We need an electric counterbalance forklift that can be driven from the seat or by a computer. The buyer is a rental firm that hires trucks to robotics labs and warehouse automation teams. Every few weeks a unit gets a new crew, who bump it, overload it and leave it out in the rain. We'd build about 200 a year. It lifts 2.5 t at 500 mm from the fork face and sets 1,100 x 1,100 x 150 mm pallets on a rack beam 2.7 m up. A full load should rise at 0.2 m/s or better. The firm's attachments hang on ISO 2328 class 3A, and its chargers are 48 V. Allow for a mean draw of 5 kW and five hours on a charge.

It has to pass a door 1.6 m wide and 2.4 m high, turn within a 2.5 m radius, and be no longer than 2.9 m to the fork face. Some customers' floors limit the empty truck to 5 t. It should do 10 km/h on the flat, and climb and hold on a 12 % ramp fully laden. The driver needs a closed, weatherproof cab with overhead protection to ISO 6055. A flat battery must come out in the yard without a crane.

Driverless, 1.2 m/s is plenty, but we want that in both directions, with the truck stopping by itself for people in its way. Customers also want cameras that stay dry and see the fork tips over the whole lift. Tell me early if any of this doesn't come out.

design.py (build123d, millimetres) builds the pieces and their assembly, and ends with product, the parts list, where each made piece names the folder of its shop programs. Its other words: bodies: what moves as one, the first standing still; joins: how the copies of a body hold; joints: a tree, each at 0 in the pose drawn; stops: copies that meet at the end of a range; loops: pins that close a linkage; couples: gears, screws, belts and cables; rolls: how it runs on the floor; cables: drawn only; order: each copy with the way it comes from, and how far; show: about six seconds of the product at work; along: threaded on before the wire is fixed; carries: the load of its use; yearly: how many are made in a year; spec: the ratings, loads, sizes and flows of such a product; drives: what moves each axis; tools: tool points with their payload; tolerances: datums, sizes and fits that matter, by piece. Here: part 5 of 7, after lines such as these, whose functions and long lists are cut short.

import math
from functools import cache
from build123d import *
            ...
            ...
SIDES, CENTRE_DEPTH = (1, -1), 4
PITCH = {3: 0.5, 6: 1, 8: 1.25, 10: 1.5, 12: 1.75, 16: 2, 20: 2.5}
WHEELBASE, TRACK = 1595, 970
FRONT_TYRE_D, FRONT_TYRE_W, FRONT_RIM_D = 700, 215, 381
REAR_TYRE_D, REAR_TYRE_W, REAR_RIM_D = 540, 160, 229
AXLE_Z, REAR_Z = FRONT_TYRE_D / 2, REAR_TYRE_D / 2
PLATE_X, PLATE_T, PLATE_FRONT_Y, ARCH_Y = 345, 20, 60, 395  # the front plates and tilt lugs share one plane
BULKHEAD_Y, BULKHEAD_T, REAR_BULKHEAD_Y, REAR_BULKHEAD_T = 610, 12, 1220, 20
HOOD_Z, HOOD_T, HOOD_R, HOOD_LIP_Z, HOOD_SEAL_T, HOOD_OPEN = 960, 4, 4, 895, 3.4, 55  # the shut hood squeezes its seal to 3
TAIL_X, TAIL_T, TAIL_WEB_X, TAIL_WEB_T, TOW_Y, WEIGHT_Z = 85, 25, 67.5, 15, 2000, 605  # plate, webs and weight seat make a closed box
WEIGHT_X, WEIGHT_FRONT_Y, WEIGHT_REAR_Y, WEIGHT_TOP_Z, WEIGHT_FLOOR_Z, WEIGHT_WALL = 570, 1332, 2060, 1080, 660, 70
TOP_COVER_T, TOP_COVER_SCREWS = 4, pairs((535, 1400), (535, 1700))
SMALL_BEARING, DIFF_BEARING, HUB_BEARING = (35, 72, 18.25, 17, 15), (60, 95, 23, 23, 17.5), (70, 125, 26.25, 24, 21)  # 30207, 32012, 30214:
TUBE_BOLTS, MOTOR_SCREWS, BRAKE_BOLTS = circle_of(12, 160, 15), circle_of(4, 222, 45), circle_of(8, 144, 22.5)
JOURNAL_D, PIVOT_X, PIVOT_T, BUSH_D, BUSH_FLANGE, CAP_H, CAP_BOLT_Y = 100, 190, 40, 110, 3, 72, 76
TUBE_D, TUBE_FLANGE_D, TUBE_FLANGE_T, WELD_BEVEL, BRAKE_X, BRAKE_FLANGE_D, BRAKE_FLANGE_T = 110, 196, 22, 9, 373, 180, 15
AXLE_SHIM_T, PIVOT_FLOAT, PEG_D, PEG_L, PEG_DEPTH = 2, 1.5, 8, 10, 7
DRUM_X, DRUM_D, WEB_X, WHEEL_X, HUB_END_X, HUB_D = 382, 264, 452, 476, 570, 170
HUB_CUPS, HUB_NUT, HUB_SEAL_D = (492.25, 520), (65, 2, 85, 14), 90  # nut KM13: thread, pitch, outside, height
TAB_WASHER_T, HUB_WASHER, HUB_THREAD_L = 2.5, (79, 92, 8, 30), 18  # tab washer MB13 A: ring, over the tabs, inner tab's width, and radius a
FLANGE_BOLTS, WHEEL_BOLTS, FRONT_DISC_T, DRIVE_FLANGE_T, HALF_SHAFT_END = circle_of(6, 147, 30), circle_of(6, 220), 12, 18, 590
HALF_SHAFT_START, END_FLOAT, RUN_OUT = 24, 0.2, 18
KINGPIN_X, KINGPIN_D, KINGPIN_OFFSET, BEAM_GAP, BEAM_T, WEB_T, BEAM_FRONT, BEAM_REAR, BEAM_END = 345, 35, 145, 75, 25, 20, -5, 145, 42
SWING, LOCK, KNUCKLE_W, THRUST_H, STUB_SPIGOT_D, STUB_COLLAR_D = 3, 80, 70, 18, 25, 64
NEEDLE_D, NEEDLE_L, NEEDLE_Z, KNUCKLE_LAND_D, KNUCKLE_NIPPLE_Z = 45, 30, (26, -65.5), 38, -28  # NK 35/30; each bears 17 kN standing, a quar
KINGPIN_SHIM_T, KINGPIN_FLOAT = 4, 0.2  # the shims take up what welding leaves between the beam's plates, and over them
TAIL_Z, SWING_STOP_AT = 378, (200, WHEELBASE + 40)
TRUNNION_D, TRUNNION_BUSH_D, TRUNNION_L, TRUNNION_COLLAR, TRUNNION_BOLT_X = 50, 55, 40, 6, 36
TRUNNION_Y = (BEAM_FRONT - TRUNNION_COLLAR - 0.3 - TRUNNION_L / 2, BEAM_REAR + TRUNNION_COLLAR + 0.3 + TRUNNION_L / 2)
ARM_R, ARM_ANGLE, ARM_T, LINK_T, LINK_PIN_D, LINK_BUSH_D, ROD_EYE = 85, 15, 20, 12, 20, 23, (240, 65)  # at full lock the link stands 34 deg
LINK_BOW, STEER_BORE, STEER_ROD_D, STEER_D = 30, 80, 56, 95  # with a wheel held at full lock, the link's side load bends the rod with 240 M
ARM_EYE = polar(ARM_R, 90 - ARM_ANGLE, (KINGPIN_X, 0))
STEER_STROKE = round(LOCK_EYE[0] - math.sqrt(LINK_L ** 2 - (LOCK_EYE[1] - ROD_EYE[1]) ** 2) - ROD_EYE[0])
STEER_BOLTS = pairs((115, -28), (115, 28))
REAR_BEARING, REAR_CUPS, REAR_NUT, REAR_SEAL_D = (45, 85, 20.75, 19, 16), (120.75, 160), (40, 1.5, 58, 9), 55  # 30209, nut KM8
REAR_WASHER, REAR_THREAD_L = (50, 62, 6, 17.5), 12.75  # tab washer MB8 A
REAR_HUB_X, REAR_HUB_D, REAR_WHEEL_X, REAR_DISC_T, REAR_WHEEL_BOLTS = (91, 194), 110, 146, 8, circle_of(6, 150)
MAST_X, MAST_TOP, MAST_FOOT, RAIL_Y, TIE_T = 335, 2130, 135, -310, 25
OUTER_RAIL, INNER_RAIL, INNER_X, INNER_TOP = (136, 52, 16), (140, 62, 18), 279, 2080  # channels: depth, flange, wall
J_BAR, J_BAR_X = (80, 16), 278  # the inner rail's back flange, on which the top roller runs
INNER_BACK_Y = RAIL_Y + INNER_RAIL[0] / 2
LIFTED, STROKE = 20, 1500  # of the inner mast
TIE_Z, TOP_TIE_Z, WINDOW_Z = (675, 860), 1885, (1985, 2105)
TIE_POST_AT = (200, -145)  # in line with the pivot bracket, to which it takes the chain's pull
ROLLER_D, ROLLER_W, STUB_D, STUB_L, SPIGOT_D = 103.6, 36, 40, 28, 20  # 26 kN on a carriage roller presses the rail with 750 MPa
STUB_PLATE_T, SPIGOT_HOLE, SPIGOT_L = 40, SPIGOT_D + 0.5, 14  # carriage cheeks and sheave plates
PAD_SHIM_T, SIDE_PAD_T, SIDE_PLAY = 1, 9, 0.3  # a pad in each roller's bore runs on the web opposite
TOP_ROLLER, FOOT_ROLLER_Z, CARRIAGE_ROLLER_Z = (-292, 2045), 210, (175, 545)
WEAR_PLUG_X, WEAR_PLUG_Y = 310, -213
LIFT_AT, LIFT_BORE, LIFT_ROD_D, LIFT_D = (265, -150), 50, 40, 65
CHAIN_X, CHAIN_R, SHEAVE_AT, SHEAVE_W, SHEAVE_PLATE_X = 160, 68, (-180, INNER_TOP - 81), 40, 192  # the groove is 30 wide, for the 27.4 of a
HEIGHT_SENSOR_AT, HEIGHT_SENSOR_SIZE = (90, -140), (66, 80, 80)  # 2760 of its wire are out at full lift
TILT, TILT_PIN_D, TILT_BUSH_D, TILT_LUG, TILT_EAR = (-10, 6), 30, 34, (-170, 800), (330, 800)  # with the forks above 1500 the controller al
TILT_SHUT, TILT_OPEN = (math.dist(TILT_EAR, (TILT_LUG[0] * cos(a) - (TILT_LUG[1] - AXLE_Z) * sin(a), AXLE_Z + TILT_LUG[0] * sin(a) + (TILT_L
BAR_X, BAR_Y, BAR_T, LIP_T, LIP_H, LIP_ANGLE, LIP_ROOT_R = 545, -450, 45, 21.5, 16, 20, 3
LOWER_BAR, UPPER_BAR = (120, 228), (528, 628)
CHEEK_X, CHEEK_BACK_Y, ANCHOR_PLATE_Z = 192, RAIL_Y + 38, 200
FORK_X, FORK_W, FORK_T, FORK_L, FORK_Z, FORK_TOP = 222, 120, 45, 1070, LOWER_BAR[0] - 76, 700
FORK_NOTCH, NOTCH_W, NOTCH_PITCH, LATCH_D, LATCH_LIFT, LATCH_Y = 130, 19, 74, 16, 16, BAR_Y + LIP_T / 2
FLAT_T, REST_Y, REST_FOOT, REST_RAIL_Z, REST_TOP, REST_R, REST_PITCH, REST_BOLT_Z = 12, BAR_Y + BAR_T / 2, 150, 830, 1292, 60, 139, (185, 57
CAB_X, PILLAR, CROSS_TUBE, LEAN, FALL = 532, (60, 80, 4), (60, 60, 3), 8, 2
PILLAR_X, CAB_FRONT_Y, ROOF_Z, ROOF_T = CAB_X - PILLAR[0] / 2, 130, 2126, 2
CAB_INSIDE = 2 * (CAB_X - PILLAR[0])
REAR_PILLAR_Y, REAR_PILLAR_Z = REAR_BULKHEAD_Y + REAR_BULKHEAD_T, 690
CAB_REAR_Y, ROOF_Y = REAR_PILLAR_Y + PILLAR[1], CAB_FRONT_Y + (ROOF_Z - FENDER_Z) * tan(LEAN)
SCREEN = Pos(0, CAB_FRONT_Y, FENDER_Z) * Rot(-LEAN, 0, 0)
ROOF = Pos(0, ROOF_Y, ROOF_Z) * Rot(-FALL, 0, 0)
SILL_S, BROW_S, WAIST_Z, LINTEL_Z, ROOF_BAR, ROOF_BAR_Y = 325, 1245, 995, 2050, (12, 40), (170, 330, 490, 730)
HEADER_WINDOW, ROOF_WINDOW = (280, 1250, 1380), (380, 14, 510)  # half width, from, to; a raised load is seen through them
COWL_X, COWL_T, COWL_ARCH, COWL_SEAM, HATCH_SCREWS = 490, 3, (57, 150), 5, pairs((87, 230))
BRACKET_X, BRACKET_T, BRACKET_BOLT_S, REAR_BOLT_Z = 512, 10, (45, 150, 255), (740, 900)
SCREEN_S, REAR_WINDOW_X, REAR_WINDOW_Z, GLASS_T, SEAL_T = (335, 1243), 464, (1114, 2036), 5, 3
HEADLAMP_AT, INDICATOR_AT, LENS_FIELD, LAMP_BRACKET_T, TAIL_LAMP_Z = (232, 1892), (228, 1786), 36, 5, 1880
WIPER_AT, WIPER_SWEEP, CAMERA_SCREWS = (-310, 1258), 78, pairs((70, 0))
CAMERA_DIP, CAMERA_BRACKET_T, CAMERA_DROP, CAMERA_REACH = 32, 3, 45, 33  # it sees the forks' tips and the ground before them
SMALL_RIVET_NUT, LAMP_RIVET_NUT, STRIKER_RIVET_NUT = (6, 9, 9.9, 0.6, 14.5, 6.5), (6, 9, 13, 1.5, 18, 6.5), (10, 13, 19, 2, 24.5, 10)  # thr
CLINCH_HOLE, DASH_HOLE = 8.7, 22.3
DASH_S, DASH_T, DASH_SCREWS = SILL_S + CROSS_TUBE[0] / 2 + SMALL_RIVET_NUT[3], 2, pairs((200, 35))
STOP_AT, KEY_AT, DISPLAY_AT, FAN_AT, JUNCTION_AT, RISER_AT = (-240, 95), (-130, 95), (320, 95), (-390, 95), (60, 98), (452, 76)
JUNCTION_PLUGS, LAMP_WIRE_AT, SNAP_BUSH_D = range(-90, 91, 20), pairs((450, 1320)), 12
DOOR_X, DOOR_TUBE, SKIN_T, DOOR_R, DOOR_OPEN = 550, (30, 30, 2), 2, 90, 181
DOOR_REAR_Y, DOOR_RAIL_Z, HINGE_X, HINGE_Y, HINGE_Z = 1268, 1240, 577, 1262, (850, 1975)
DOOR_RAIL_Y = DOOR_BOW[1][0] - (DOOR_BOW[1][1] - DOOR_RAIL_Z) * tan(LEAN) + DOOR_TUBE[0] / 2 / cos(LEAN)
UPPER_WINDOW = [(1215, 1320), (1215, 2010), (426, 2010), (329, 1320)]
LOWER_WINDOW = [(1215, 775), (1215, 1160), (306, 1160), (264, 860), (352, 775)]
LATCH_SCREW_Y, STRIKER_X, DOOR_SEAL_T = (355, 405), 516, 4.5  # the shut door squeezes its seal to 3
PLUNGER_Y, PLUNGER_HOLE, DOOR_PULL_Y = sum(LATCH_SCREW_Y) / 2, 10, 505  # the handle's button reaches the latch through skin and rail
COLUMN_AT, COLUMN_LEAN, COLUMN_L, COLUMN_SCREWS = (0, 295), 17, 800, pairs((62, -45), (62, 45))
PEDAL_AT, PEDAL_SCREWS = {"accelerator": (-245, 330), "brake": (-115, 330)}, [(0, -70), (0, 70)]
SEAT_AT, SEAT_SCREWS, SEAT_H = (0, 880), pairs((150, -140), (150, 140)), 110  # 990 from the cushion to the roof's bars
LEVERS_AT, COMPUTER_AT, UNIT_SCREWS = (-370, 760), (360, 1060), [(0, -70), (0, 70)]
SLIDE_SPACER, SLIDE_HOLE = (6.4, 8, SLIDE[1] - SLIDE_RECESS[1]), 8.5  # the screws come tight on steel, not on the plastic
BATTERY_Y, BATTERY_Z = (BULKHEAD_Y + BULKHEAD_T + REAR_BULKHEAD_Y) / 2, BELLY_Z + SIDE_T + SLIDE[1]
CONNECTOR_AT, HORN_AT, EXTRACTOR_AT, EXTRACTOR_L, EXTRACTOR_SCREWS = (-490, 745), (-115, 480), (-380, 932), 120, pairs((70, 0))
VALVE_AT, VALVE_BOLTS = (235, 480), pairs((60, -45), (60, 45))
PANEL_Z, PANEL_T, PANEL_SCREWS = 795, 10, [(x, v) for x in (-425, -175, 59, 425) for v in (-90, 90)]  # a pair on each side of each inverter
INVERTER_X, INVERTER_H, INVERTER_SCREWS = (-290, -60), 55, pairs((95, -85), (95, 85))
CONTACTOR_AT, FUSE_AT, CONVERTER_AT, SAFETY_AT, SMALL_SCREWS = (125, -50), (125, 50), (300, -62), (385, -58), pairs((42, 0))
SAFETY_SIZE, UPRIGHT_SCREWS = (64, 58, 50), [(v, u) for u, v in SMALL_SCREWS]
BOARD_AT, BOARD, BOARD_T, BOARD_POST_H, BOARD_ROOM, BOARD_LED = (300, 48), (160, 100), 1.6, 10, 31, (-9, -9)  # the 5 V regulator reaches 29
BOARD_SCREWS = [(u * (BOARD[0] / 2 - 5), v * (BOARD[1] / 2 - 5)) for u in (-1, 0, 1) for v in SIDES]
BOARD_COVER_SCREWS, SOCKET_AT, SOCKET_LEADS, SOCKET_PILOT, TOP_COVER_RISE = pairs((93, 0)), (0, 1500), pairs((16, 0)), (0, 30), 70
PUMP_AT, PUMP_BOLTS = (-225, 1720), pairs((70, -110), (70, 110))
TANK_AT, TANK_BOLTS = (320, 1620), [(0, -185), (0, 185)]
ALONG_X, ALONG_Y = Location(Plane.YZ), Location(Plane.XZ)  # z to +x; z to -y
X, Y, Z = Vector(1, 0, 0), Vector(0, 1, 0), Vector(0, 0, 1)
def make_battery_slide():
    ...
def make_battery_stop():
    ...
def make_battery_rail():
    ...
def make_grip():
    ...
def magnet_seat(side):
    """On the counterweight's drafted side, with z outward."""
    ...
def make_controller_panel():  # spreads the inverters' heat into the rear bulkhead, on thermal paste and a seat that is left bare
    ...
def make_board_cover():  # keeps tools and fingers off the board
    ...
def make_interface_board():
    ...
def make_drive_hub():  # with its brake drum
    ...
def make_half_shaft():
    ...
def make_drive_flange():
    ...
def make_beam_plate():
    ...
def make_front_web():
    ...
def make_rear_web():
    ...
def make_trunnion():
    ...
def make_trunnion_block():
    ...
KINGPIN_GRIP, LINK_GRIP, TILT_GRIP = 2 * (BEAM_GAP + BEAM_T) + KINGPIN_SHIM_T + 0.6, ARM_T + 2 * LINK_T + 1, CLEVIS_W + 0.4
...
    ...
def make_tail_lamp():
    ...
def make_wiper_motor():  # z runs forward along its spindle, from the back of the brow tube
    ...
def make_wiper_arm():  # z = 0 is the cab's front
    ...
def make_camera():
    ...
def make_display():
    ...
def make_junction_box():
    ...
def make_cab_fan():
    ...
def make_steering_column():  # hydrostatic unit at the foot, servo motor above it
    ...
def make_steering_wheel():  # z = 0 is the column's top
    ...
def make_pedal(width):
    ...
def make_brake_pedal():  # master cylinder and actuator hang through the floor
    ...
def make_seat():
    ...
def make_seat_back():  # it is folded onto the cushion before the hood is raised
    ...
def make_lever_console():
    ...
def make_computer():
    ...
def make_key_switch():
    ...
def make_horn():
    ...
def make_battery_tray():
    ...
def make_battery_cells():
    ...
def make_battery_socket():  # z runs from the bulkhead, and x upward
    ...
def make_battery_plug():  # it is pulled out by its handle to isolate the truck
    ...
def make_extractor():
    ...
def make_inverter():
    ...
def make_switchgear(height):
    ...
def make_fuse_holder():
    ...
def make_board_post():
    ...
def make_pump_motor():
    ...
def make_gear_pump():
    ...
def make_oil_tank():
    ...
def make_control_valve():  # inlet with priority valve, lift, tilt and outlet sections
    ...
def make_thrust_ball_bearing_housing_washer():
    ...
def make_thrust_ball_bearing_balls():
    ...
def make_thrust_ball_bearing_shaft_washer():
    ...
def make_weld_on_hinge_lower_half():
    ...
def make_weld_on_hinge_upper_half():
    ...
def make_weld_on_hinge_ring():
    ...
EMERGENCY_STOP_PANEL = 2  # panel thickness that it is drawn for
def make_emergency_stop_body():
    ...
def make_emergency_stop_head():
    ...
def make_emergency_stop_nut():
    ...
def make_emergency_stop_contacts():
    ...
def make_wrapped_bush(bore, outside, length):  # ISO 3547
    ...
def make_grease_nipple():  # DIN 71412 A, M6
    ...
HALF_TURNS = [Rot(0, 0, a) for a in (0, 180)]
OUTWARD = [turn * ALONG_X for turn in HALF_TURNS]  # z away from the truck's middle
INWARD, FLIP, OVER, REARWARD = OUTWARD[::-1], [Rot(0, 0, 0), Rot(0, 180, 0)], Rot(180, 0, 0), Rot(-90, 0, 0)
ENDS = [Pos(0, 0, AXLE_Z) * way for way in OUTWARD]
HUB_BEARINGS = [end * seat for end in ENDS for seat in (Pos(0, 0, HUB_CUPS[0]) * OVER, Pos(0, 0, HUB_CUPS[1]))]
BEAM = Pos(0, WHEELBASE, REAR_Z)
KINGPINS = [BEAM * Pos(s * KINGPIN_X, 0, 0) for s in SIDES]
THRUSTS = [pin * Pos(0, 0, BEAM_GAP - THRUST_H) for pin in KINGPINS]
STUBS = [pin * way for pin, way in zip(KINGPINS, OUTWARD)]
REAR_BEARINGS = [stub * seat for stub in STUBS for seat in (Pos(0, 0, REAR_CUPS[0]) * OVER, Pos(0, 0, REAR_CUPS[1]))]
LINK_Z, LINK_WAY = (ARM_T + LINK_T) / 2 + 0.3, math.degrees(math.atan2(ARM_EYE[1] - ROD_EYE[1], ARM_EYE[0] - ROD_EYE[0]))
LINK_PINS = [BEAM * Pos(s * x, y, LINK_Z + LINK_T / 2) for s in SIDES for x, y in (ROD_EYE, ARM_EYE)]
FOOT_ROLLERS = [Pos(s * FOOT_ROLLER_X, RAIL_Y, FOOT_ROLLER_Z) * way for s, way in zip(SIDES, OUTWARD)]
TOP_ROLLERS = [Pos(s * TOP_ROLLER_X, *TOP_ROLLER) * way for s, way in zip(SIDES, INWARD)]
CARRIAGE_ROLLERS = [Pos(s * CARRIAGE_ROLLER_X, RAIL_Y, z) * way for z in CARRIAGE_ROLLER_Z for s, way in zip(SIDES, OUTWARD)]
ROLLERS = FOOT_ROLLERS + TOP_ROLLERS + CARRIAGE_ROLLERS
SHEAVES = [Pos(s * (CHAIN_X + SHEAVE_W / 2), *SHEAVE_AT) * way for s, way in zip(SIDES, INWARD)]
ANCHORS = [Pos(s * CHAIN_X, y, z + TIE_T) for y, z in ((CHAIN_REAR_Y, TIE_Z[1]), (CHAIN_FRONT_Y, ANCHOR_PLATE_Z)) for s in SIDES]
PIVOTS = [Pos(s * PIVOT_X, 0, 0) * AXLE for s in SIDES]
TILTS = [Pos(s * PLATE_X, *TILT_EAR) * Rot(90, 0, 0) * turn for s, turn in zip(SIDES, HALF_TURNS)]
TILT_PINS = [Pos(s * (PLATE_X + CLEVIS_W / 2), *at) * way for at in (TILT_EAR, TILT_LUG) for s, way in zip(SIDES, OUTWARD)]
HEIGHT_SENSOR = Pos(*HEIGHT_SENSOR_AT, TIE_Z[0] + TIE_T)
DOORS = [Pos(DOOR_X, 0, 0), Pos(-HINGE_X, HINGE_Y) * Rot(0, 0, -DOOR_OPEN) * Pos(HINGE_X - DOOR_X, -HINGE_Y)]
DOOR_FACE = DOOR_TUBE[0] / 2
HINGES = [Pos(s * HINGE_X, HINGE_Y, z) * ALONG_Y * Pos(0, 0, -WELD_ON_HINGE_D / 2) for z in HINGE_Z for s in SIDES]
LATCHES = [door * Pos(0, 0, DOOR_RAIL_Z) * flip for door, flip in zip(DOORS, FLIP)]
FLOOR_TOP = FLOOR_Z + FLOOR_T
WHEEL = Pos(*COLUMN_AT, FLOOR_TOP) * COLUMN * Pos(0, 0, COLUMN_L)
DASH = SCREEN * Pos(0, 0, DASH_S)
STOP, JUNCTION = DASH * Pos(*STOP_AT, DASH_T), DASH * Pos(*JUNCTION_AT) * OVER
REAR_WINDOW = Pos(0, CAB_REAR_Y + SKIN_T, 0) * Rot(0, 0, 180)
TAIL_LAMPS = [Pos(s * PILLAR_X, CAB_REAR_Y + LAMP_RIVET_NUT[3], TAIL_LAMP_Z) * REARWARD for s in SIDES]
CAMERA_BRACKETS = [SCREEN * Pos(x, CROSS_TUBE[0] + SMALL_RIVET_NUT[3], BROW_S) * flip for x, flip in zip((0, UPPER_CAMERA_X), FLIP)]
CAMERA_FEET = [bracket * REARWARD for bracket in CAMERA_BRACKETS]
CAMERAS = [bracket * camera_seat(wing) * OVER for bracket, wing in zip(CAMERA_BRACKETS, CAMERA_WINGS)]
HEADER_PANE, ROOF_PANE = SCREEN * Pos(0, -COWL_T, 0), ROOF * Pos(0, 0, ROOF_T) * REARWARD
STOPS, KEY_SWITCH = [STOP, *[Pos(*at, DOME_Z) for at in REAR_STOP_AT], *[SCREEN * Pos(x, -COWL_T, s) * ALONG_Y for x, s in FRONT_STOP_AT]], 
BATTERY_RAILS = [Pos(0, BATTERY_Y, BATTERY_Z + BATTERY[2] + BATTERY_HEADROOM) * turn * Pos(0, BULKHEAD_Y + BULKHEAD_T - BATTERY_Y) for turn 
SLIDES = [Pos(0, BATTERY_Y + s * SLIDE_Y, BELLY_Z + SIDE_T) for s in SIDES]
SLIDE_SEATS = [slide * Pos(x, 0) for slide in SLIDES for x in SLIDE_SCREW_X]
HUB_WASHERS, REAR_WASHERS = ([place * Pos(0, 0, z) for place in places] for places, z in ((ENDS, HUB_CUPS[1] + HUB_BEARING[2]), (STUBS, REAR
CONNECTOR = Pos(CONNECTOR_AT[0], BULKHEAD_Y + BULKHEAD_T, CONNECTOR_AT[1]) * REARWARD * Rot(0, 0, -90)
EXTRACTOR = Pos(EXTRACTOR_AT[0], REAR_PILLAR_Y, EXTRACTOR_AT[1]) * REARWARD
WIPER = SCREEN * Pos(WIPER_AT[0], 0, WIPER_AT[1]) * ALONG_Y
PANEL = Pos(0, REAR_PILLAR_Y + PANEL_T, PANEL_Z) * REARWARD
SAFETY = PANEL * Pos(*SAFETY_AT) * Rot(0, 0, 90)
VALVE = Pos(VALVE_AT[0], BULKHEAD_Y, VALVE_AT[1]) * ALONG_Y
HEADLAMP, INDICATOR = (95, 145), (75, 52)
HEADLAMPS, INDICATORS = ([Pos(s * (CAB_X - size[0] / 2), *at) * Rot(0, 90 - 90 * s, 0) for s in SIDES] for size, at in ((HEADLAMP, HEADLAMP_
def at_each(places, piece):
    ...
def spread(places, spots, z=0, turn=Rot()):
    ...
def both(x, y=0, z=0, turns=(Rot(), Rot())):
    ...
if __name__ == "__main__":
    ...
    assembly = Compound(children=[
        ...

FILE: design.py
        *at_each(spread(ENDS, BRAKE_BOLTS, BRAKE_X + 5), make_bolt(12, 20)),  # Brake bolt
        *at_each(ENDS, make_drive_hub()),  # Drive hub
        *at_each(HUB_BEARINGS, make_cup(HUB_BEARING)),  # Hub bearing cup
        *at_each(HUB_BEARINGS, make_cone(HUB_BEARING)),  # Hub bearing cone
        *at_each([end * Pos(0, 0, WEB_X + 1) for end in ENDS], make_shaft_seal(HUB_SEAL_D, HUB_BEARING[1], 12)),  # Hub seal
        *at_each(HUB_WASHERS, make_tab_washer(HUB_NUT, *HUB_WASHER)),  # Hub tab washer
        *at_each([washer * Pos(0, 0, TAB_WASHER_T) for washer in HUB_WASHERS], make_slotted_nut(*HUB_NUT)),  # Hub nut
        *at_each(ENDS, make_half_shaft()),  # Half shaft
        *at_each(ENDS, make_drive_flange()),  # Drive flange
        *at_each(spread(ENDS, FLANGE_BOLTS, HUB_END_X + DRIVE_FLANGE_T), make_bolt(12, 35)),  # Drive flange bolt
        *at_each([end * Pos(0, 0, HALF_SHAFT_END + END_FLOAT + 7) * OVER for end in ENDS], make_cap(50.09, 7, 1.5)),  # Core plug
        *at_each([end * Pos(0, 0, TRACK / 2) for end in ENDS], make_rim(FRONT_TYRE_W, FRONT_RIM_D, WHEEL_X - TRACK / 2, FRONT_DISC_T, HUB_D, WHEEL_BOLTS, 20)),  # Front rim
        *at_each([end * Pos(0, 0, TRACK / 2) for end in ENDS], make_tyre(FRONT_TYRE_D, FRONT_TYRE_W, FRONT_RIM_D, 30)),  # Front tyre
        *at_each(spread(ENDS, WHEEL_BOLTS, WHEEL_X + FRONT_DISC_T), make_bolt(20, 35)),  # Front wheel bolt

        *at_each([BEAM * Pos(0, 0, s * (BEAM_GAP + BEAM_T / 2)) for s in SIDES], make_beam_plate()),  # Beam plate
        BEAM * Pos(0, BEAM_FRONT, 0) * make_front_web(),  # Front web-1
        BEAM * Pos(0, BEAM_REAR, 0) * make_rear_web(),  # Rear web-1
        *at_each([BEAM * Pos(0, BEAM_FRONT, 0) * ALONG_Y, BEAM * Pos(0, BEAM_REAR, 0) * REARWARD], make_trunnion()),  # Trunnion
        *at_each([BEAM * Pos(0, y, 0) for y in TRUNNION_Y], make_trunnion_block()),  # Trunnion block
        *at_each([BEAM * Pos(0, y + TRUNNION_L / 2, 0) * ALONG_Y for y in TRUNNION_Y], make_wrapped_bush(TRUNNION_D, TRUNNION_BUSH_D, TRUNNION_L)),  # Trunnion bush
        *at_each([p for y in TRUNNION_Y for p in both(TRUNNION_BOLT_X, WHEELBASE + y, TAIL_Z + TAIL_T)], make_bolt(16, 50)),  # Trunnion bolt
        BEAM * Pos(0, ROD_EYE[1], 0) * make_steering_barrel(),  # Steering cylinder barrel-1
        BEAM * Pos(0, ROD_EYE[1], 0) * make_steering_rod(),  # Steering cylinder rod-1
        *at_each(spread([BEAM * Pos(0, BEAM_FRONT, 0) * ALONG_Y], STEER_BOLTS), make_bolt(16, 40)),  # Steering cylinder bolt
        *at_each([BEAM * flip * Pos(*ROD_EYE, s * LINK_Z) * Rot(0, 0, LINK_WAY) for flip in FLIP for s in SIDES], make_steering_link()),  # Steering link
        *at_each(LINK_PINS, make_link_pin()),  # Link pin
        *at_each([pin * Pos(0, 0, -LINK_GRIP - 1.25) for pin in LINK_PINS], make_circlip(19, 3, 1.2)),  # Link circlip
        *at_each([BEAM * Pos(s * x, y, -ARM_T / 2) for s in SIDES for x, y in (ROD_EYE, ARM_EYE)], make_wrapped_bush(LINK_PIN_D, LINK_BUSH_D, ARM_T)),  # Link bush
        *at_each([pin * Pos(0, 0, LINK_PIN[2]) for pin in LINK_PINS], make_grease_nipple()),  # Link nipple
        *at_each([pin * turn for pin, turn in zip(KINGPINS, HALF_TURNS)], make_knuckle()),  # Knuckle
        *at_each([pin * Pos(-s * KNUCKLE_W / 2, 0, KNUCKLE_NIPPLE_Z) * way for s, pin, way in zip(SIDES, KINGPINS, INWARD)], make_grease_nipple()),  # Knuckle nipple
        *at_each(STUBS, make_stub_axle()),  # Stub axle
        *at_each([pin * flip for pin, flip in zip(KINGPINS, FLIP)], make_steering_arm()),  # Steering arm
        *at_each([pin * Pos(0, 0, z) for pin in KINGPINS for z in NEEDLE_Z], make_ring(KINGPIN_D + 0.03, NEEDLE_D, NEEDLE_L)),  # Needle bearing
        *at_each(KINGPINS, make_kingpin_seal()),  # Kingpin seal
        *at_each(THRUSTS, make_thrust_ball_bearing_housing_washer()),  # Thrust bearing lower ring
        *at_each(THRUSTS, make_thrust_ball_bearing_balls()),  # Thrust bearing balls
        *at_each(THRUSTS, make_thrust_ball_bearing_shaft_washer()),  # Thrust bearing upper ring
        *at_each(THRUSTS, make_dust_band()),  # Thrust bearing band
        *at_each([pin * Pos(0, 0, BEAM_GAP + BEAM_T) for pin in KINGPINS], make_kingpin()),  # Kingpin
        *at_each([pin * Pos(0, 0, z) for pin in KINGPINS for z in (-BEAM_GAP, -BEAM_GAP - BEAM_T - KINGPIN_SHIM_T)], make_kingpin_shim()),  # Kingpin shim
        *at_each([pin * Pos(0, 0, BEAM_GAP + BEAM_T - KINGPIN_GRIP - 1.55) for pin in KINGPINS], make_circlip(33, 4, 1.5)),  # Kingpin circlip
        *at_each([stub * Pos(0, s * (BEAM_GAP + BEAM_T / 2), KINGPIN[0] / 2 + 20) for stub in STUBS for s in SIDES], make_set_screw(10, 20)),  # Kingpin set screw
        *at_each(STUBS, make_rear_hub()),  # Rear hub
        *at_each(REAR_BEARINGS, make_cup(REAR_BEARING)),  # Rear bearing cup
        *at_each(REAR_BEARINGS, make_cone(REAR_BEARING)),  # Rear bearing cone
        *at_each([stub * Pos(0, 0, REAR_HUB_X[0] + 1) for stub in STUBS], make_shaft_seal(REAR_SEAL_D, REAR_BEARING[1], 8)),  # Rear hub seal
        *at_each(REAR_WASHERS, make_tab_washer(REAR_NUT, *REAR_WASHER)),  # Rear tab washer
        *at_each([washer * Pos(0, 0, TAB_WASHER_T) for washer in REAR_WASHERS], make_slotted_nut(*REAR_NUT)),  # Rear hub nut
        *at_each([stub * Pos(0, 0, REAR_HUB_X[1] - 10) for stub in STUBS], make_cap(REAR_BEARING[1] + 0.05, 24, 1.5)),  # Hub cap
        *at_each([stub * Pos(0, 0, KINGPIN_OFFSET) for stub in STUBS], make_rim(REAR_TYRE_W, REAR_RIM_D, REAR_WHEEL_X - KINGPIN_OFFSET, REAR_DISC_T, REAR_HUB_D, REAR_WHEEL_BOLTS, 12)),  # Rear rim
        *at_each([stub * Pos(0, 0, KINGPIN_OFFSET) for stub in STUBS], make_tyre(REAR_TYRE_D, REAR_TYRE_W, REAR_RIM_D, 24)),  # Rear tyre
        *at_each(spread(STUBS, REAR_WHEEL_BOLTS, REAR_WHEEL_X + REAR_DISC_T), make_bolt(12, 25)),  # Rear wheel bolt

        Pos(MAST_X, RAIL_Y, 0) * Rot(0, 0, 90) * make_left_outer_rail(),  # Left outer rail-1
        Pos(-MAST_X, RAIL_Y, 0) * Rot(0, 0, -90) * make_right_outer_rail(),  # Right outer rail-1
        Pos(0, 0, MAST_FOOT) * make_mast_foot(),  # Mast foot-1
        *at_each([Pos(0, 0, z) for z in TIE_Z], make_mast_tie()),  # Mast tie
        *at_each(both(*TIE_POST_AT), make_tie_post()),  # Tie post
        Pos(0, 0, TOP_TIE_Z) * make_outer_top_tie(),  # Outer top tie-1
        *at_each(both(WEAR_PLUG_X, WEAR_PLUG_Y, TOP_TIE_Z + TIE_T / 2, [ALONG_Y] * 2), make_wear_plug()),  # Wear plug
        *at_each(both(PLATE_X), make_tilt_lug()),  # Tilt lug
        *at_each(PIVOTS, make_pivot_bracket()),  # Pivot bracket
        *at_each(PIVOTS, make_pivot_cap()),  # Pivot cap
        *at_each([pivot * Rot(0, 0, a) for a in (0, 180) for pivot in PIVOTS], make_half_bush()),  # Pivot bush half
        *at_each([Pos(s * PIVOT_X, y * CAP_BOLT_Y, AXLE_Z - CAP_H) * OVER for s in SIDES for y in SIDES], make_bolt(16, 100)),  # Pivot cap bolt
        *at_each(both(PIVOT_X, 0, AXLE_Z - BUSH_D / 2 - PEG_DEPTH), make_spring_pin(PEG_D, PEG_L)),  # Pivot peg
        *at_each(both(PIVOT_X, 0, AXLE_Z - CAP_H, [OVER] * 2), make_grease_nipple()),  # Pivot nipple
        *at_each(both(*LIFT_AT), make_lift_barrel()),  # Lift cylinder barrel
        *at_each(both(*LIFT_AT), make_lift_rod()),  # Lift cylinder rod
        *at_each(both(*LIFT_AT, MAST_FOOT - TIE_T, [OVER] * 2) + both(*LIFT_AT, INNER_TOP + TIE_T), make_bolt(16, 50)),  # Lift cylinder bolt
        *at_each(TILTS, make_tilt_barrel()),  # Tilt cylinder barrel
        *at_each(TILTS, make_tilt_rod()),  # Tilt cylinder rod
        *at_each(TILT_PINS, make_tilt_pin()),  # Tilt pin
        *at_each([pin * Pos(0, 0, -TILT_GRIP - 1.55) for pin in TILT_PINS], make_circlip(28.6, 3.5, 1.5)),  # Tilt circlip
        *at_each([p for at in (TILT_EAR, TILT_LUG) for p in both(PLATE_X - PLATE_T / 2, *at, OUTWARD)], make_wrapped_bush(TILT_PIN_D, TILT_BUSH_D, PLATE_T)),  # Tilt bush
        *at_each([pin * Pos(0, 0, TILT_PIN[2]) for pin in TILT_PINS], make_grease_nipple()),  # Tilt nipple
        Pos(INNER_X, RAIL_Y, 0) * Rot(0, 0, 90) * make_left_inner_rail(),  # Left inner rail-1
        Pos(-INNER_X, RAIL_Y, 0) * Rot(0, 0, -90) * make_right_inner_rail(),  # Right inner rail-1
        *at_each(both(J_BAR_X, INNER_BACK_Y + J_BAR[1] / 2), make_back_flange()),  # Back flange
        Pos(0, 0, INNER_TOP) * make_inner_top_tie(),  # Inner top tie-1
        Pos(0, INNER_BACK_Y + J_BAR[1], 0) * make_inner_foot_tie(),  # Inner foot tie-1
        *at_each(both(SHEAVE_PLATE_X + STUB_PLATE_T / 2), make_sheave_plate()),  # Sheave plate
        *at_each(SHEAVES, make_sheave_stub()),  # Sheave stub
        *at_each(SHEAVES, make_race(SHEAVE_W)),  # Sheave race
        *at_each(SHEAVES, make_sheave()),  # Chain sheave
        *at_each([sheave * Pos(0, 0, SHEAVE_W + 0.15) for sheave in SHEAVES], make_circlip(37.5, 4.4, 1.75)),  # Sheave circlip
        *at_each(FOOT_ROLLERS, make_mast_stub()),  # Mast stub
        *at_each(TOP_ROLLERS, make_top_stub()),  # Top stub
        *at_each(both(MAST_X, *TOP_ROLLER, OUTWARD), make_bolt(20, 40)),  # Top stub bolt
        *at_each(CARRIAGE_ROLLERS, make_carriage_stub()),  # Carriage stub
        *at_each(ROLLERS, make_race(ROLLER_W - 1)),  # Roller race
        *at_each(ROLLERS, make_roller()),  # Mast roller
        *at_each(ROLLERS, make_ring(28, STUB_D - 0.2, PAD_SHIM_T, STUB_L)),  # Pad shim
        *at_each([place * Pos(0, 0, STUB_L + PAD_SHIM_T) for place in ROLLERS], make_side_pad()),  # Side pad
        *at_each(ANCHORS, make_chain_anchor()),  # Chain anchor
        *at_each([anchor * turn for turn in (Pos(), Pos(0, 0, -TIE_T) * OVER) for anchor in ANCHORS], make_nut(16)),  # Anchor nut
        *at_each([anchor * Pos(0, -8, ANCHOR_PIN_Z) * ALONG_Y for anchor in ANCHORS], make_split_pin()),  # Anchor split pin
        HEIGHT_SENSOR * flanged_unit(*HEIGHT_SENSOR_SIZE, 12, SMALL_SCREWS, 6),  # Height encoder-1
        *at_each(spread([HEIGHT_SENSOR], SMALL_SCREWS, 4), make_bolt(6, 16)),  # Height encoder bolt
        Pos(*HEIGHT_SENSOR_AT, INNER_TOP) * make_wire_eye(),  # Wire eye-1
        Pos() * make_upper_bar(),  # Upper bar-1
        Pos() * make_lower_bar(),  # Lower bar-1
        *at_each(both(BAR_X - PLATE_T / 2, REST_Y), make_end_bar()),  # End bar
        *at_each(both(CHEEK_X), make_carriage_cheek()),  # Carriage cheek
        Pos(0, 0, ANCHOR_PLATE_Z) * make_anchor_plate(),  # Anchor plate-1
        Pos(0, LATCH_Y, UPPER_BAR[1]) * make_cap_screw(12, 20),  # Fork stop screw-1
        *at_each(both(FORK_X), make_fork()),  # Fork
        *at_each(both(FORK_X, LATCH_Y, FORK_TOP), make_latch_pin()),  # Fork latch pin
        Pos(0, REST_Y, 0) * make_backrest_hoop(),  # Backrest hoop-1
        *at_each(both(BAR_X + FLAT_T / 2, REST_Y), make_backrest_post()),  # Backrest post
        Pos(0, REST_Y, REST_RAIL_Z - FLAT_T / 2) * Rot(0, 90, 0) * make_backrest_rail(),  # Backrest rail-1
        *at_each([Pos(k * REST_PITCH, REST_Y, 0) for k in range(-3, 4)], make_backrest_upright()),  # Backrest upright
        *at_each([p for z in REST_BOLT_Z for p in both(BAR_X + 2 * FLAT_T, REST_Y, z, OUTWARD)], make_bolt(12, 50)),  # Backrest bolt

        SCREEN * Pos(PILLAR_X, HALF_PILLAR, PILLAR_FOOT) * make_left_front_pillar(),  # Left front pillar-1
        SCREEN * Pos(-PILLAR_X, HALF_PILLAR, PILLAR_FOOT) * make_right_front_pillar(),  # Right front pillar-1
        *at_each(both(PILLAR_X, REAR_PILLAR_Y + HALF_PILLAR, REAR_PILLAR_Z), make_rear_pillar()),  # Rear pillar
        *at_each([SCREEN * p for s in BRACKET_BOLT_S for p in both(BRACKET_X, 0, s, [REARWARD] * 2)], make_front_sleeve()),  # Front sleeve
        *at_each([p for z in REAR_BOLT_Z for p in both(PILLAR_X, REAR_PILLAR_Y, z, [REARWARD] * 2)], make_rear_sleeve()),  # Rear sleeve
        *at_each([ROOF * p for p in both(PILLAR_X, ROOF_RAIL_START, -HALF_PILLAR, [REARWARD] * 2)], make_roof_rail()),  # Roof rail
        SCREEN * Pos(-CAB_INSIDE / 2, CROSS_TUBE[0] / 2, SILL_S) * ALONG_X * make_sill_tube(),  # Sill tube-1
        SCREEN * Pos(-CAB_INSIDE / 2, CROSS_TUBE[0] / 2, BROW_S) * ALONG_X * make_brow_tube(),  # Brow tube-1
        *at_each([Pos(-CAB_INSIDE / 2, CAB_REAR_Y - CROSS_TUBE[0] / 2, z) * ALONG_X for z in (WAIST_Z, LINTEL_Z)], make_rear_cross_tube()),  # Rear cross tube
        *at_each([ROOF * Pos(-CAB_INSIDE / 2, y, -ROOF_BAR[1] / 2) * ALONG_X for y in ROOF_BAR_Y], make_roof_bar()),  # Roof bar
        ROOF * make_roof(),  # Roof-1
        SCREEN * make_header(),  # Header-1
        *at_each([SCREEN * Pos(x, -COWL_T, s) * ALONG_Y for x, s in LAMP_WIRE_AT], make_snap_bush(SNAP_BUSH_D, 8, COWL_T)),  # Cable bush
        SCREEN * make_cowl(),  # Cowl-1
        *at_each([SCREEN * Pos(0, -COWL_T / 2, 0) * turn for turn in HALF_TURNS], make_cowl_wing()),  # Cowl wing
        SCREEN * Pos(0, -COWL_T, 0) * make_cowl_hatch(),  # Cowl hatch-1
        *at_each(spread([SCREEN * ALONG_Y], HATCH_SCREWS, COWL_T + SKIN_T), make_bolt(6, 12)),  # Hatch bolt
        *at_each(spread([SCREEN * ALONG_Y], HATCH_SCREWS, 0, OVER), make_clinch_nut()),  # Hatch nut
        *at_each(both(CAB_X + LAMP_BRACKET_T / 2), make_lamp_bracket()),  # Lamp bracket
        *at_each([p for z in HINGE_Z for p in both(CAB_X, HINGE_Y + 15, z - 31, OUTWARD)], make_hinge_bracket()),  # Hinge bracket
        *at_each([SCREEN * p for s in BRACKET_BOLT_S for p in both(BRACKET_X, -BRACKET_T, s, [ALONG_Y] * 2)], make_bolt(10, 100)),  # Front cab bolt
        *at_each([SCREEN * p for s in BRACKET_BOLT_S for p in both(BRACKET_X, PILLAR[1], s, [REARWARD] * 2)], make_nut(10)),  # Front cab nut
        *at_each([p for z in REAR_BOLT_Z for p in both(PILLAR_X, CAB_REAR_Y, z, [REARWARD] * 2)], make_bolt(12, 100)),  # Rear cab bolt
        SCREEN * make_pane_seal(COWL_X, *SCREEN_S),  # Windscreen seal-1

        SCREEN * make_pane(COWL_X, *SCREEN_S),  # Windscreen-1
        HEADER_PANE * make_pane_seal(*HEADER_WINDOW),  # Header window seal-1
        HEADER_PANE * make_pane(*HEADER_WINDOW),  # Header window-1
        ROOF_PANE * make_pane_seal(*ROOF_WINDOW),  # Roof window seal-1
        ROOF_PANE * make_pane(*ROOF_WINDOW),  # Roof window-1
        Pos(0, CAB_REAR_Y, 0) * make_rear_wall(),  # Rear wall-1
        REAR_WINDOW * make_pane_seal(REAR_WINDOW_X, *REAR_WINDOW_Z),  # Rear window seal-1
        REAR_WINDOW * make_pane(REAR_WINDOW_X, *REAR_WINDOW_Z),  # Rear window-1
        *at_each(HEADLAMPS, make_lamp_body(*HEADLAMP)),  # Headlamp body
        *at_each(HEADLAMPS, make_lamp_lens(*HEADLAMP)),  # Headlamp lens
        *at_each(INDICATORS, make_lamp_body(*INDICATOR)),  # Indicator body
        *at_each(INDICATORS, make_lamp_lens(*INDICATOR)),  # Indicator lens
        *at_each([p for at in (HEADLAMP_AT, INDICATOR_AT) for p in both(CAB_X + LAMP_BRACKET_T, *at, OUTWARD)], make_bolt(8, 16)),  # Lamp bolt
        *at_each(TAIL_LAMPS, make_tail_lamp()),  # Tail lamp
        *at_each(spread(TAIL_LAMPS, UNIT_SCREWS, 4), make_button_screw(6, 25)),  # Tail lamp screw
        *at_each(spread(TAIL_LAMPS, UNIT_SCREWS, -LAMP_RIVET_NUT[3]), make_rivet_nut(*LAMP_RIVET_NUT)),  # Lamp rivet nut
        WIPER * Pos(0, 0, -CROSS_TUBE[0]) * make_wiper_motor(),  # Wiper motor-1
        WIPER * Pos(0, 0, COWL_T) * make_nut(16),  # Wiper nut-1
        WIPER * Rot(0, 0, 2) * make_wiper_arm(),  # Wiper arm-1
        *at_each(CAMERAS, make_camera()),  # Depth camera
        CAMERA_BRACKETS[0] * make_camera_bracket(),  # Camera bracket-1
        CAMERA_BRACKETS[1] * make_upper_camera_bracket(),  # Upper camera bracket-1
        *at_each(spread(CAMERAS, CAMERA_SCREWS, 4) + spread(CAMERA_FEET, CAMERA_SCREWS, CAMERA_BRACKET_T), make_button_screw(6, 20)),  # Camera screw
        *at_each(spread(CAMERAS, CAMERA_SCREWS, -CAMERA_BRACKET_T, OVER), make_nut(6)),  # Camera nut
        *at_each([SCREEN * p for p in both(CAB_X + DOOR_SEAL_T / 2, PILLAR[1] - 12)], make_door_seal()),  # Door seal
        *at_each([SCREEN * p for p in both(STRIKER_X, PILLAR[1] + STRIKER_RIVET_NUT[3], STRIKER_S, [REARWARD] * 2)], make_striker()),  # Door striker
        *at_each([SCREEN * p for p in both(STRIKER_X, PILLAR[1], STRIKER_S, [REARWARD] * 2)], make_rivet_nut(*STRIKER_RIVET_NUT)),  # Striker rivet nut
        *at_each([Location(magnet_seat(s)) for s in SIDES], make_door_magnet()),  # Door magnet
        *at_each(HINGES, make_weld_on_hinge_lower_half()),  # Door hinge foot
        *at_each(HINGES, make_weld_on_hinge_ring()),  # Door hinge ring
        *at_each(HINGES, make_weld_on_hinge_upper_half()),  # Door hinge head
        *at_each([door * ALONG_X for door in DOORS], make_door_bow()),  # Door bow
        *at_each([door * Pos(0, DOOR_REAR_Y - DOOR_FACE, DOOR_Z[0]) for door in DOORS], make_door_stile()),  # Door stile
        *at_each([door * Pos(0, DOOR_RAIL_Y, DOOR_RAIL_Z) * REARWARD for door in DOORS], make_door_rail()),  # Door rail
        *at_each([door * Pos(s * (DOOR_FACE + SKIN_T / 2), 0, 0) for s, door in zip(SIDES, DOORS)], make_door_skin()),  # Door skin
        *at_each([door * Pos(s * (DOOR_FACE - GLASS_T / 2), 0, 0) for s, door in zip(SIDES, DOORS)], make_door_pane(UPPER_WINDOW)),  # Upper door window
        *at_each([door * Pos(s * (DOOR_FACE - GLASS_T / 2), 0, 0) for s, door in zip(SIDES, DOORS)], make_door_pane(LOWER_WINDOW)),  # Lower door window
        *at_each([latch * Pos(-DOOR_FACE, 0, 0) for latch in LATCHES], make_door_latch()),  # Door latch
        *at_each([latch * Pos(DOOR_FACE + SKIN_T, 0, 0) for latch in LATCHES], make_door_handle()),  # Door handle
        *at_each([latch * Pos(-DOOR_FACE, DOOR_PULL_Y, 0) * INWARD[0] for latch in LATCHES], make_grip()),  # Door pull
        *at_each([latch * Pos(-DOOR_FACE - 30, y, 0) * INWARD[0] for latch in LATCHES for y in LATCH_SCREW_Y], make_cap_screw(6, 70)),  # Latch screw

        DASH * make_dash(),  # Dash-1
        *at_each(spread([DASH], DASH_SCREWS, DASH_T), make_button_screw(6, 16)),  # Dash screw
        *at_each(spread([DASH], DASH_SCREWS, -SMALL_RIVET_NUT[3]) + spread(CAMERA_FEET, CAMERA_SCREWS, -SMALL_RIVET_NUT[3]), make_rivet_nut(*SMALL_RIVET_NUT)),  # Small rivet nut
        DASH * Pos(*RISER_AT, DASH_T) * make_snap_bush(DASH_HOLE, 18, DASH_T),  # Dash bush-1
        *at_each(STOPS, make_emergency_stop_body()),  # Emergency stop body
        *at_each(STOPS, make_emergency_stop_head()),  # Emergency stop button
        *at_each([stop * Pos(0, 0, EMERGENCY_STOP_PANEL - t) for stop, t in zip(STOPS, (DASH_T, TOP_COVER_T, TOP_COVER_T, COWL_T, COWL_T))], make_emergency_stop_nut()),  # Emergency stop nut
        *at_each(STOPS, make_emergency_stop_contacts()),  # Emergency stop contacts
        KEY_SWITCH * make_key_switch(),  # Key switch-1
        KEY_SWITCH * make_emergency_stop_nut(),  # Key switch nut-1
        Pos(HORN_AT[0], BULKHEAD_Y, HORN_AT[1]) * ALONG_Y * make_horn(),  # Horn-1
        JUNCTION * make_junction_box(),  # Junction box-1
        DASH * Pos(*DISPLAY_AT, DASH_T) * make_display(),  # Display-1
        DASH * Pos(*FAN_AT, DASH_T) * make_cab_fan(),  # Cab fan-1
        *at_each(spread([DASH * Pos(*at) for at in (DISPLAY_AT, FAN_AT)] + [JUNCTION * Pos(0, 0, -DASH_T)], SMALL_SCREWS, 0, OVER), make_button_screw(6, 12)),  # Instrument screw
        Pos(*COLUMN_AT, FLOOR_TOP) * make_steering_column(),  # Steering column-1
        WHEEL * make_steering_wheel(),  # Steering handwheel-1
        *at_each(spread([Pos(*COLUMN_AT)], COLUMN_SCREWS, FLOOR_TOP + 10), make_bolt(8, 20)),  # Column bolt
        Pos(*PEDAL_AT["accelerator"], FLOOR_TOP) * make_pedal(50),  # Accelerator pedal-1
        Pos(*PEDAL_AT["brake"], FLOOR_TOP) * make_brake_pedal(),  # Brake pedal-1
        *at_each(spread([Pos(*at) for at in PEDAL_AT.values()], PEDAL_SCREWS, FLOOR_TOP + 4), make_bolt(8, 12)),  # Pedal bolt
        Pos(*SEAT_AT, HOOD_Z) * make_seat(),  # Seat-1
        Pos(*SEAT_AT, HOOD_Z) * make_seat_back(),  # Seat back-1
        *at_each(spread([Pos(*SEAT_AT)], SEAT_SCREWS, HOOD_Z - HOOD_T, OVER), make_bolt(8, 16)),  # Seat bolt
        Pos(*LEVERS_AT, HOOD_Z) * make_lever_console(),  # Lever console-1
        Pos(*COMPUTER_AT, HOOD_Z) * make_computer(),  # Computer-1
        *at_each(spread([Pos(*at) for at in (LEVERS_AT, COMPUTER_AT)], UNIT_SCREWS, HOOD_Z - HOOD_T, OVER), make_button_screw(6, 12)),  # Console screw
        Pos(0, BATTERY_Y, BATTERY_Z) * make_battery_tray(),  # Battery tray-1
        *at_each(both(0, BATTERY_Y, 0, HALF_TURNS), make_battery_stop()),  # Battery stop
        *at_each(BATTERY_RAILS, make_battery_rail()),  # Battery rail
        *at_each(SLIDES, make_battery_slide()),  # Battery slide
        *at_each(SLIDE_SEATS, make_ring(*SLIDE_SPACER)),  # Slide spacer
        *at_each([seat * Pos(0, 0, SLIDE_SPACER[2]) for seat in SLIDE_SEATS], make_ring(6.4, 12, 1.6)),  # Slide washer
        *at_each([seat * Pos(0, 0, SLIDE_SPACER[2] + 1.6) for seat in SLIDE_SEATS], make_button_screw(6, 16)),  # Slide screw
        CONNECTOR * make_battery_socket(),  # Battery socket-1
        CONNECTOR * make_battery_plug(),  # Battery plug-1
        EXTRACTOR * make_extractor(),  # Extractor fan-1
        *at_each(spread([CONNECTOR], SMALL_SCREWS, 4) + spread([EXTRACTOR], EXTRACTOR_SCREWS, 4), make_cap_screw(6, 16)),  # Bulkhead screw
        Pos(0, BATTERY_Y, BATTERY_Z) * make_battery_cells(),  # Battery cells-1
        PANEL * make_controller_panel(),  # Controller panel-1
        *at_each(spread([PANEL], PANEL_SCREWS), make_bolt(8, 25)),  # Panel bolt
        *at_each([PANEL * Pos(x, 0) for x in INVERTER_X], make_inverter()),  # Inverter
        PANEL * Pos(*CONTACTOR_AT) * make_switchgear(70),  # Line contactor-1
        PANEL * Pos(*FUSE_AT) * make_fuse_holder(),  # Main fuse-1
        PANEL * Pos(*CONVERTER_AT) * flanged_unit(66, 80, 70, 6, SMALL_SCREWS, 6),  # Converter-1
        SAFETY * flanged_unit(*SAFETY_SIZE, 6, SMALL_SCREWS, 6),  # Safety controller-1
        *at_each(spread([PANEL * Pos(x, 0) for x in INVERTER_X], INVERTER_SCREWS, 4) + spread([PANEL * Pos(*at) for at in (CONTACTOR_AT, FUSE_AT, CONVERTER_AT)] + [SAFETY], SMALL_SCREWS, 4), make_cap_screw(6, 12)),  # Panel screw
        *at_each(spread([PANEL * Pos(*BOARD_AT)], BOARD_COVER_SCREWS, 4), make_ring(6.4, 18, 1.6)),  # Board cover washer
        *at_each(spread([PANEL * Pos(*BOARD_AT)], BOARD_COVER_SCREWS, 5.6), make_cap_screw(6, 12)),  # Board cover screw
        *at_each(spread([PANEL * Pos(*BOARD_AT)], BOARD_SCREWS), make_board_post()),  # Board post
        PANEL * Pos(*BOARD_AT, BOARD_POST_H) * make_interface_board(),  # Interface board-1
        *at_each(spread([PANEL * Pos(*BOARD_AT)], BOARD_SCREWS, BOARD_POST_H + BOARD_T), make_cap_screw(3, 6)),  # Board screw
        PANEL * Pos(*BOARD_AT) * make_board_cover(),  # Board cover-1
        Pos(*PUMP_AT, WEIGHT_FLOOR_Z) * make_pump_motor(),  # Pump motor-1
        Pos(*PUMP_AT, WEIGHT_FLOOR_Z) * make_gear_pump(),  # Gear pump-1
        Pos(*TANK_AT, WEIGHT_FLOOR_Z) * make_oil_tank(),  # Oil tank-1
        *at_each(spread([Pos(*PUMP_AT)], PUMP_BOLTS, WEIGHT_FLOOR_Z + 12) + spread([Pos(*TANK_AT)], TANK_BOLTS, WEIGHT_FLOOR_Z + 12), make_bolt(10, 30)),  # Foot bolt
        VALVE * make_control_valve(),  # Control valve-1
        *at_each(spread([VALVE], VALVE_BOLTS, 10), make_bolt(10, 20)),  # Valve bolt
    ])


# The product

GREY, ORANGE, BLACK = "#3c3e41 paint", "#e8531f paint", "#1b1b1c paint"
S235, S355, DC01, C45, CRMO, GEAR_STEEL = "mild steel S235", "structural steel S355", "steel DC01", "steel C45", "alloy steel 42CrMo4", "case-hardening steel 16MnCr5"
UP, DOWN, LEFT, RIGHT, FRONT, BACK = [0, 0, 1], [0, 0, -1], [1, 0, 0], [-1, 0, 0], [0, -1, 0], [0, 1, 0]
OUT, IN, HANDS = [LEFT, RIGHT], [RIGHT, LEFT], ("left", "right")
ALONG_SCREEN, OFF_SCREEN, BEHIND_SCREEN = [0, sin(LEAN), cos(LEAN)], [0, -cos(LEAN), sin(LEAN)], [0, cos(LEAN), -sin(LEAN)]
DOWN_SCREEN = [-v for v in ALONG_SCREEN]


def made(material, finish, *names, **more):
    return {name: {"folder": name.lower().replace(" ", "_"), "material": material, "finish": finish, **more} for name in names}


def unit(sold_as, material, finish, grams, **more):
    return {"bought": sold_as, "material": material, "finish": finish, "grams": grams, **more}


def standard(size, *names, finish="zinc steel"):
    return {name: {"bought": size, "finish": finish} for name in names}


def thread(d, start, way, length, male=False, pitch=None):
    return {"male": male, "d": d, "pitch": pitch or PITCH[d], "from": list(start), "to": list(Vector(start) + way * length)}


def bearing(name, number, size, grams):
    sold_as = f"taper roller bearing {number}, {size[0]} x {size[1]} x {size[2]}"
    return {f"{name} {ring}": unit(sold_as, "bearing steel 100Cr6", "ground steel", round(grams * share)) for ring, share in (("cup", 0.33), ("cone", 0.67))}


def n(name, first, last=None):
    """The copies of a piece from first to last; with one number, that many."""
    return [f"{name}-{k}" for k in (range(1, first + 1) if last is None else range(first, last + 1))]


def of(i, *names):
    """One side's copies: a name, or (name, how many a side)."""
    return [c for name in names for c in (n(name[0], i * name[1] + 1, (i + 1) * name[1]) if isinstance(name, tuple) else [f"{name}-{i + 1}"])]


def every_other(i, name, count):
    return n(name, count)[i::2]


def put(copies, side=None, travel=None, **more):
    return {"put": [copies] if isinstance(copies, str) else copies, **({"from": side, "travel": travel} if side else {}), **more}


def way(*moves):
    return [[v * far for v in toward] for toward, far in moves]


def group(name, *steps):
    return {"group": name, "steps": list(steps)}


def joined(kind, first, others):
    return [[first, other, kind] for other in others]


def hinge(name, on, at, axis, moves=None, **more):
    return {"name": name, "type": "hinge", "on": on, "moves": moves or name, "at": list(at), "axis": list(axis), **more}


def slide(name, on, at, axis, travel, moves=None, **more):
    return {"name": name, "type": "slide", "on": on, "moves": moves or name, "at": list(at), "axis": list(axis), "range": list(travel), **more}


TRACTION_MOTOR = "AC induction traction motor 48 V 10 kW, 64 N m, 160 N m peak, with encoder, thermal sensor and spring-applied twin-disc brake 150 N m 24 V"  # the brake holds the laden truck on 16 %
DIFFERENTIAL = "differential gearbox bevel set, two side gears, four planets, cross and six thrust washers, 4500 N m"
STEERING_CYLINDER = f"hydraulic cylinder, double rod {STEER_BORE}/{STEER_ROD_D} x {2 * STEER_STROKE}, 120 bar, with position encoder"
TILT_CYLINDER = f"hydraulic cylinder 70/35 x {round(TILT_OPEN - TILT_SHUT)}, fork ends for 30 mm pins, 180 bar, with lock valve and position encoder"
LIFT_CYLINDER = f"hydraulic cylinder, single acting 50/40 x {STROKE}, 180 bar, with hose-burst valve"
COLUMN_UNIT = "steering column with handwheel, forward and reverse lever, hydrostatic steering unit 100 cm3 and servo motor 24 V 120 W"
STOP_BUTTON = "emergency stop button 22 mm, 40 mm head, twist release, 2 NC"
PUMP_UNIT = "pump set: AC induction motor 48 V 8.6 kW with encoder and gear pump 16 cm3"
BATTERY_UNIT = "lead-acid traction battery 48 V 630 Ah, 24 cells in a steel tray, with leads and single-point watering"
FRONT_WHEEL, REAR_WHEEL = "wheel 28x9-15, solid tyre on rim 7.00-15", "wheel 6.00-9, solid tyre on rim 4.00E-9"
ROLLER_UNIT, SHEAVE_UNIT = "mast roller bearing 40 x 104 x 36, sealed", "leaf chain sheave with sealed bearing, 40 x 140 x 40, for BL634"
HINGE_UNIT = "weld-on bullet hinge 20 x 120, 170 kg a pair"
FORK_UNIT = "forged fork arm ISO 2330, 120 x 45 x 1070, 1500 kg at 500 mm, hooks ISO 2328 3A, with spring latch pin"
HOOD_LATCH_UNIT, KEY_UNIT = "weld-on index plunger, pin 10, travel 12", "key switch 22 mm, off and on, 2 NO, 80 V"
STRUT_UNIT = "gas spring 10/22 with locking tube, 504 long, stroke 200, 1000 N, with eyes for 8 mm"  # 119 N m, and 103 at -20 C, hold the open hood's 87; shutting it takes 90 N
SEAT_UNIT = "low suspension seat with folding back, seat switch and belt"
CONNECTOR_UNIT = "battery connector DIN 43589, 320 A, plug with pull handle and socket"
THRUST_UNIT = "thrust ball bearing 51207, 35 x 62 x 18"

# Screws of M10 and more are class 10.9. Every screw goes in with medium thread lock, but for those that touch a plastic cover or a lamp.
# The gear case's joint, the tube flanges, the motor's flange and the drive flanges are bedded in liquid gasket.
pieces = {
    **made(S355, GREY, "Front plate", "Front bulkhead", "Rear bulkhead", "Battery floor", "Battery stop", "Gate post", "Rear gate post", "Corner post", "Step plate", "Arch plate", "Floor bar", "Tail plate", "Tail web", "Swing stop", "Tow jaw", "Weight seat", "Tube flange", "Axle support", "Brake flange",
           "Beam plate", "Front web", "Rear web", "Trunnion", "Trunnion block", "Knuckle", "Steering arm", "Steering link", "Left outer rail", "Right outer rail", "Left inner rail", "Right inner rail", "Back flange",
           "Mast foot", "Mast tie", "Tie post", "Outer top tie", "Tilt lug", "Pivot bracket", "Pivot cap", "Inner top tie", "Inner foot tie", "Sheave plate", "Sheave stub", "Mast stub", "Carriage stub",
           "Upper bar", "Lower bar", "End bar", "Carriage cheek", "Anchor plate"),
    **made(S355, GREY, "Axle tube", threads=[thread(HUB_NUT[0], (0, 0, HUB_CUPS[1] + HUB_BEARING[2] - 1), Z, HUB_THREAD_L + 1, True, HUB_NUT[1])]),
    **made(S355, GREY, "Stub axle", threads=[thread(REAR_NUT[0], (0, 0, REAR_CUPS[1] + REAR_BEARING[2] - 1), Z, REAR_THREAD_L + 1, True, REAR_NUT[1])]),
    **made(S355, ORANGE, "Side plate", "Battery gate"),
    **made(S235, GREY, "Left fender", "Right fender", "Cab bracket", "Floor plate", "Floorboard", "Backrest hoop", "Backrest post", "Backrest rail", "Backrest upright", "Left front pillar", "Right front pillar", "Rear pillar",
           "Roof rail", "Sill tube", "Brow tube", "Rear cross tube", "Roof bar", "Lamp bracket", "Hinge bracket", "Front sleeve", "Rear sleeve", "Hood", "Hood bracket", "Strut lug", "Battery rail"),
    **made(S235, GREY, "Hood grip", folder="grip"), **made(S235, ORANGE, "Door pull", folder="grip"),
    **made(S235, ORANGE, "Door bow", "Door stile", "Door rail"),
    **made(DC01, ORANGE, "Left side cover", "Right side cover", "Door skin"),
    **made(DC01, GREY, "Roof", "Header", "Cowl", "Cowl wing", "Cowl hatch", "Dash", "Hood side", "Kick panel", "Rear wall", "Camera bracket", "Upper camera bracket"),
    **made(DC01, "zinc steel", "Axle shim"), **made(S235, "zinc steel", "Kingpin shim"),
    **made("HDPE", "black plastic", "Battery slide"),
    **made("cast iron", GREY, "Counterweight"),
    **made("ductile iron", GREY, "Gear case", "Gear cover", "Drive hub", "Rear hub"),
    **made("ductile iron", "bare steel", "Plain differential half", "Flanged differential half"),
    **made(GEAR_STEEL, "ground steel", "Motor pinion", "Counter shaft", "First gear", "Gear shaft", "Second gear", "Ring gear", "Kingpin", "Link pin", "Tilt pin"),
    **made("PA12", "black plastic", "Board cover"),
    **made("foam", "black rubber", "Bay seal"),
    **made(C45, "zinc steel", "Drive flange", "Top stub"),
    **made(CRMO, "bare steel", "Half shaft"),
    **made("acetal (POM)", "black plastic", "Wear plug", "Side pad"),
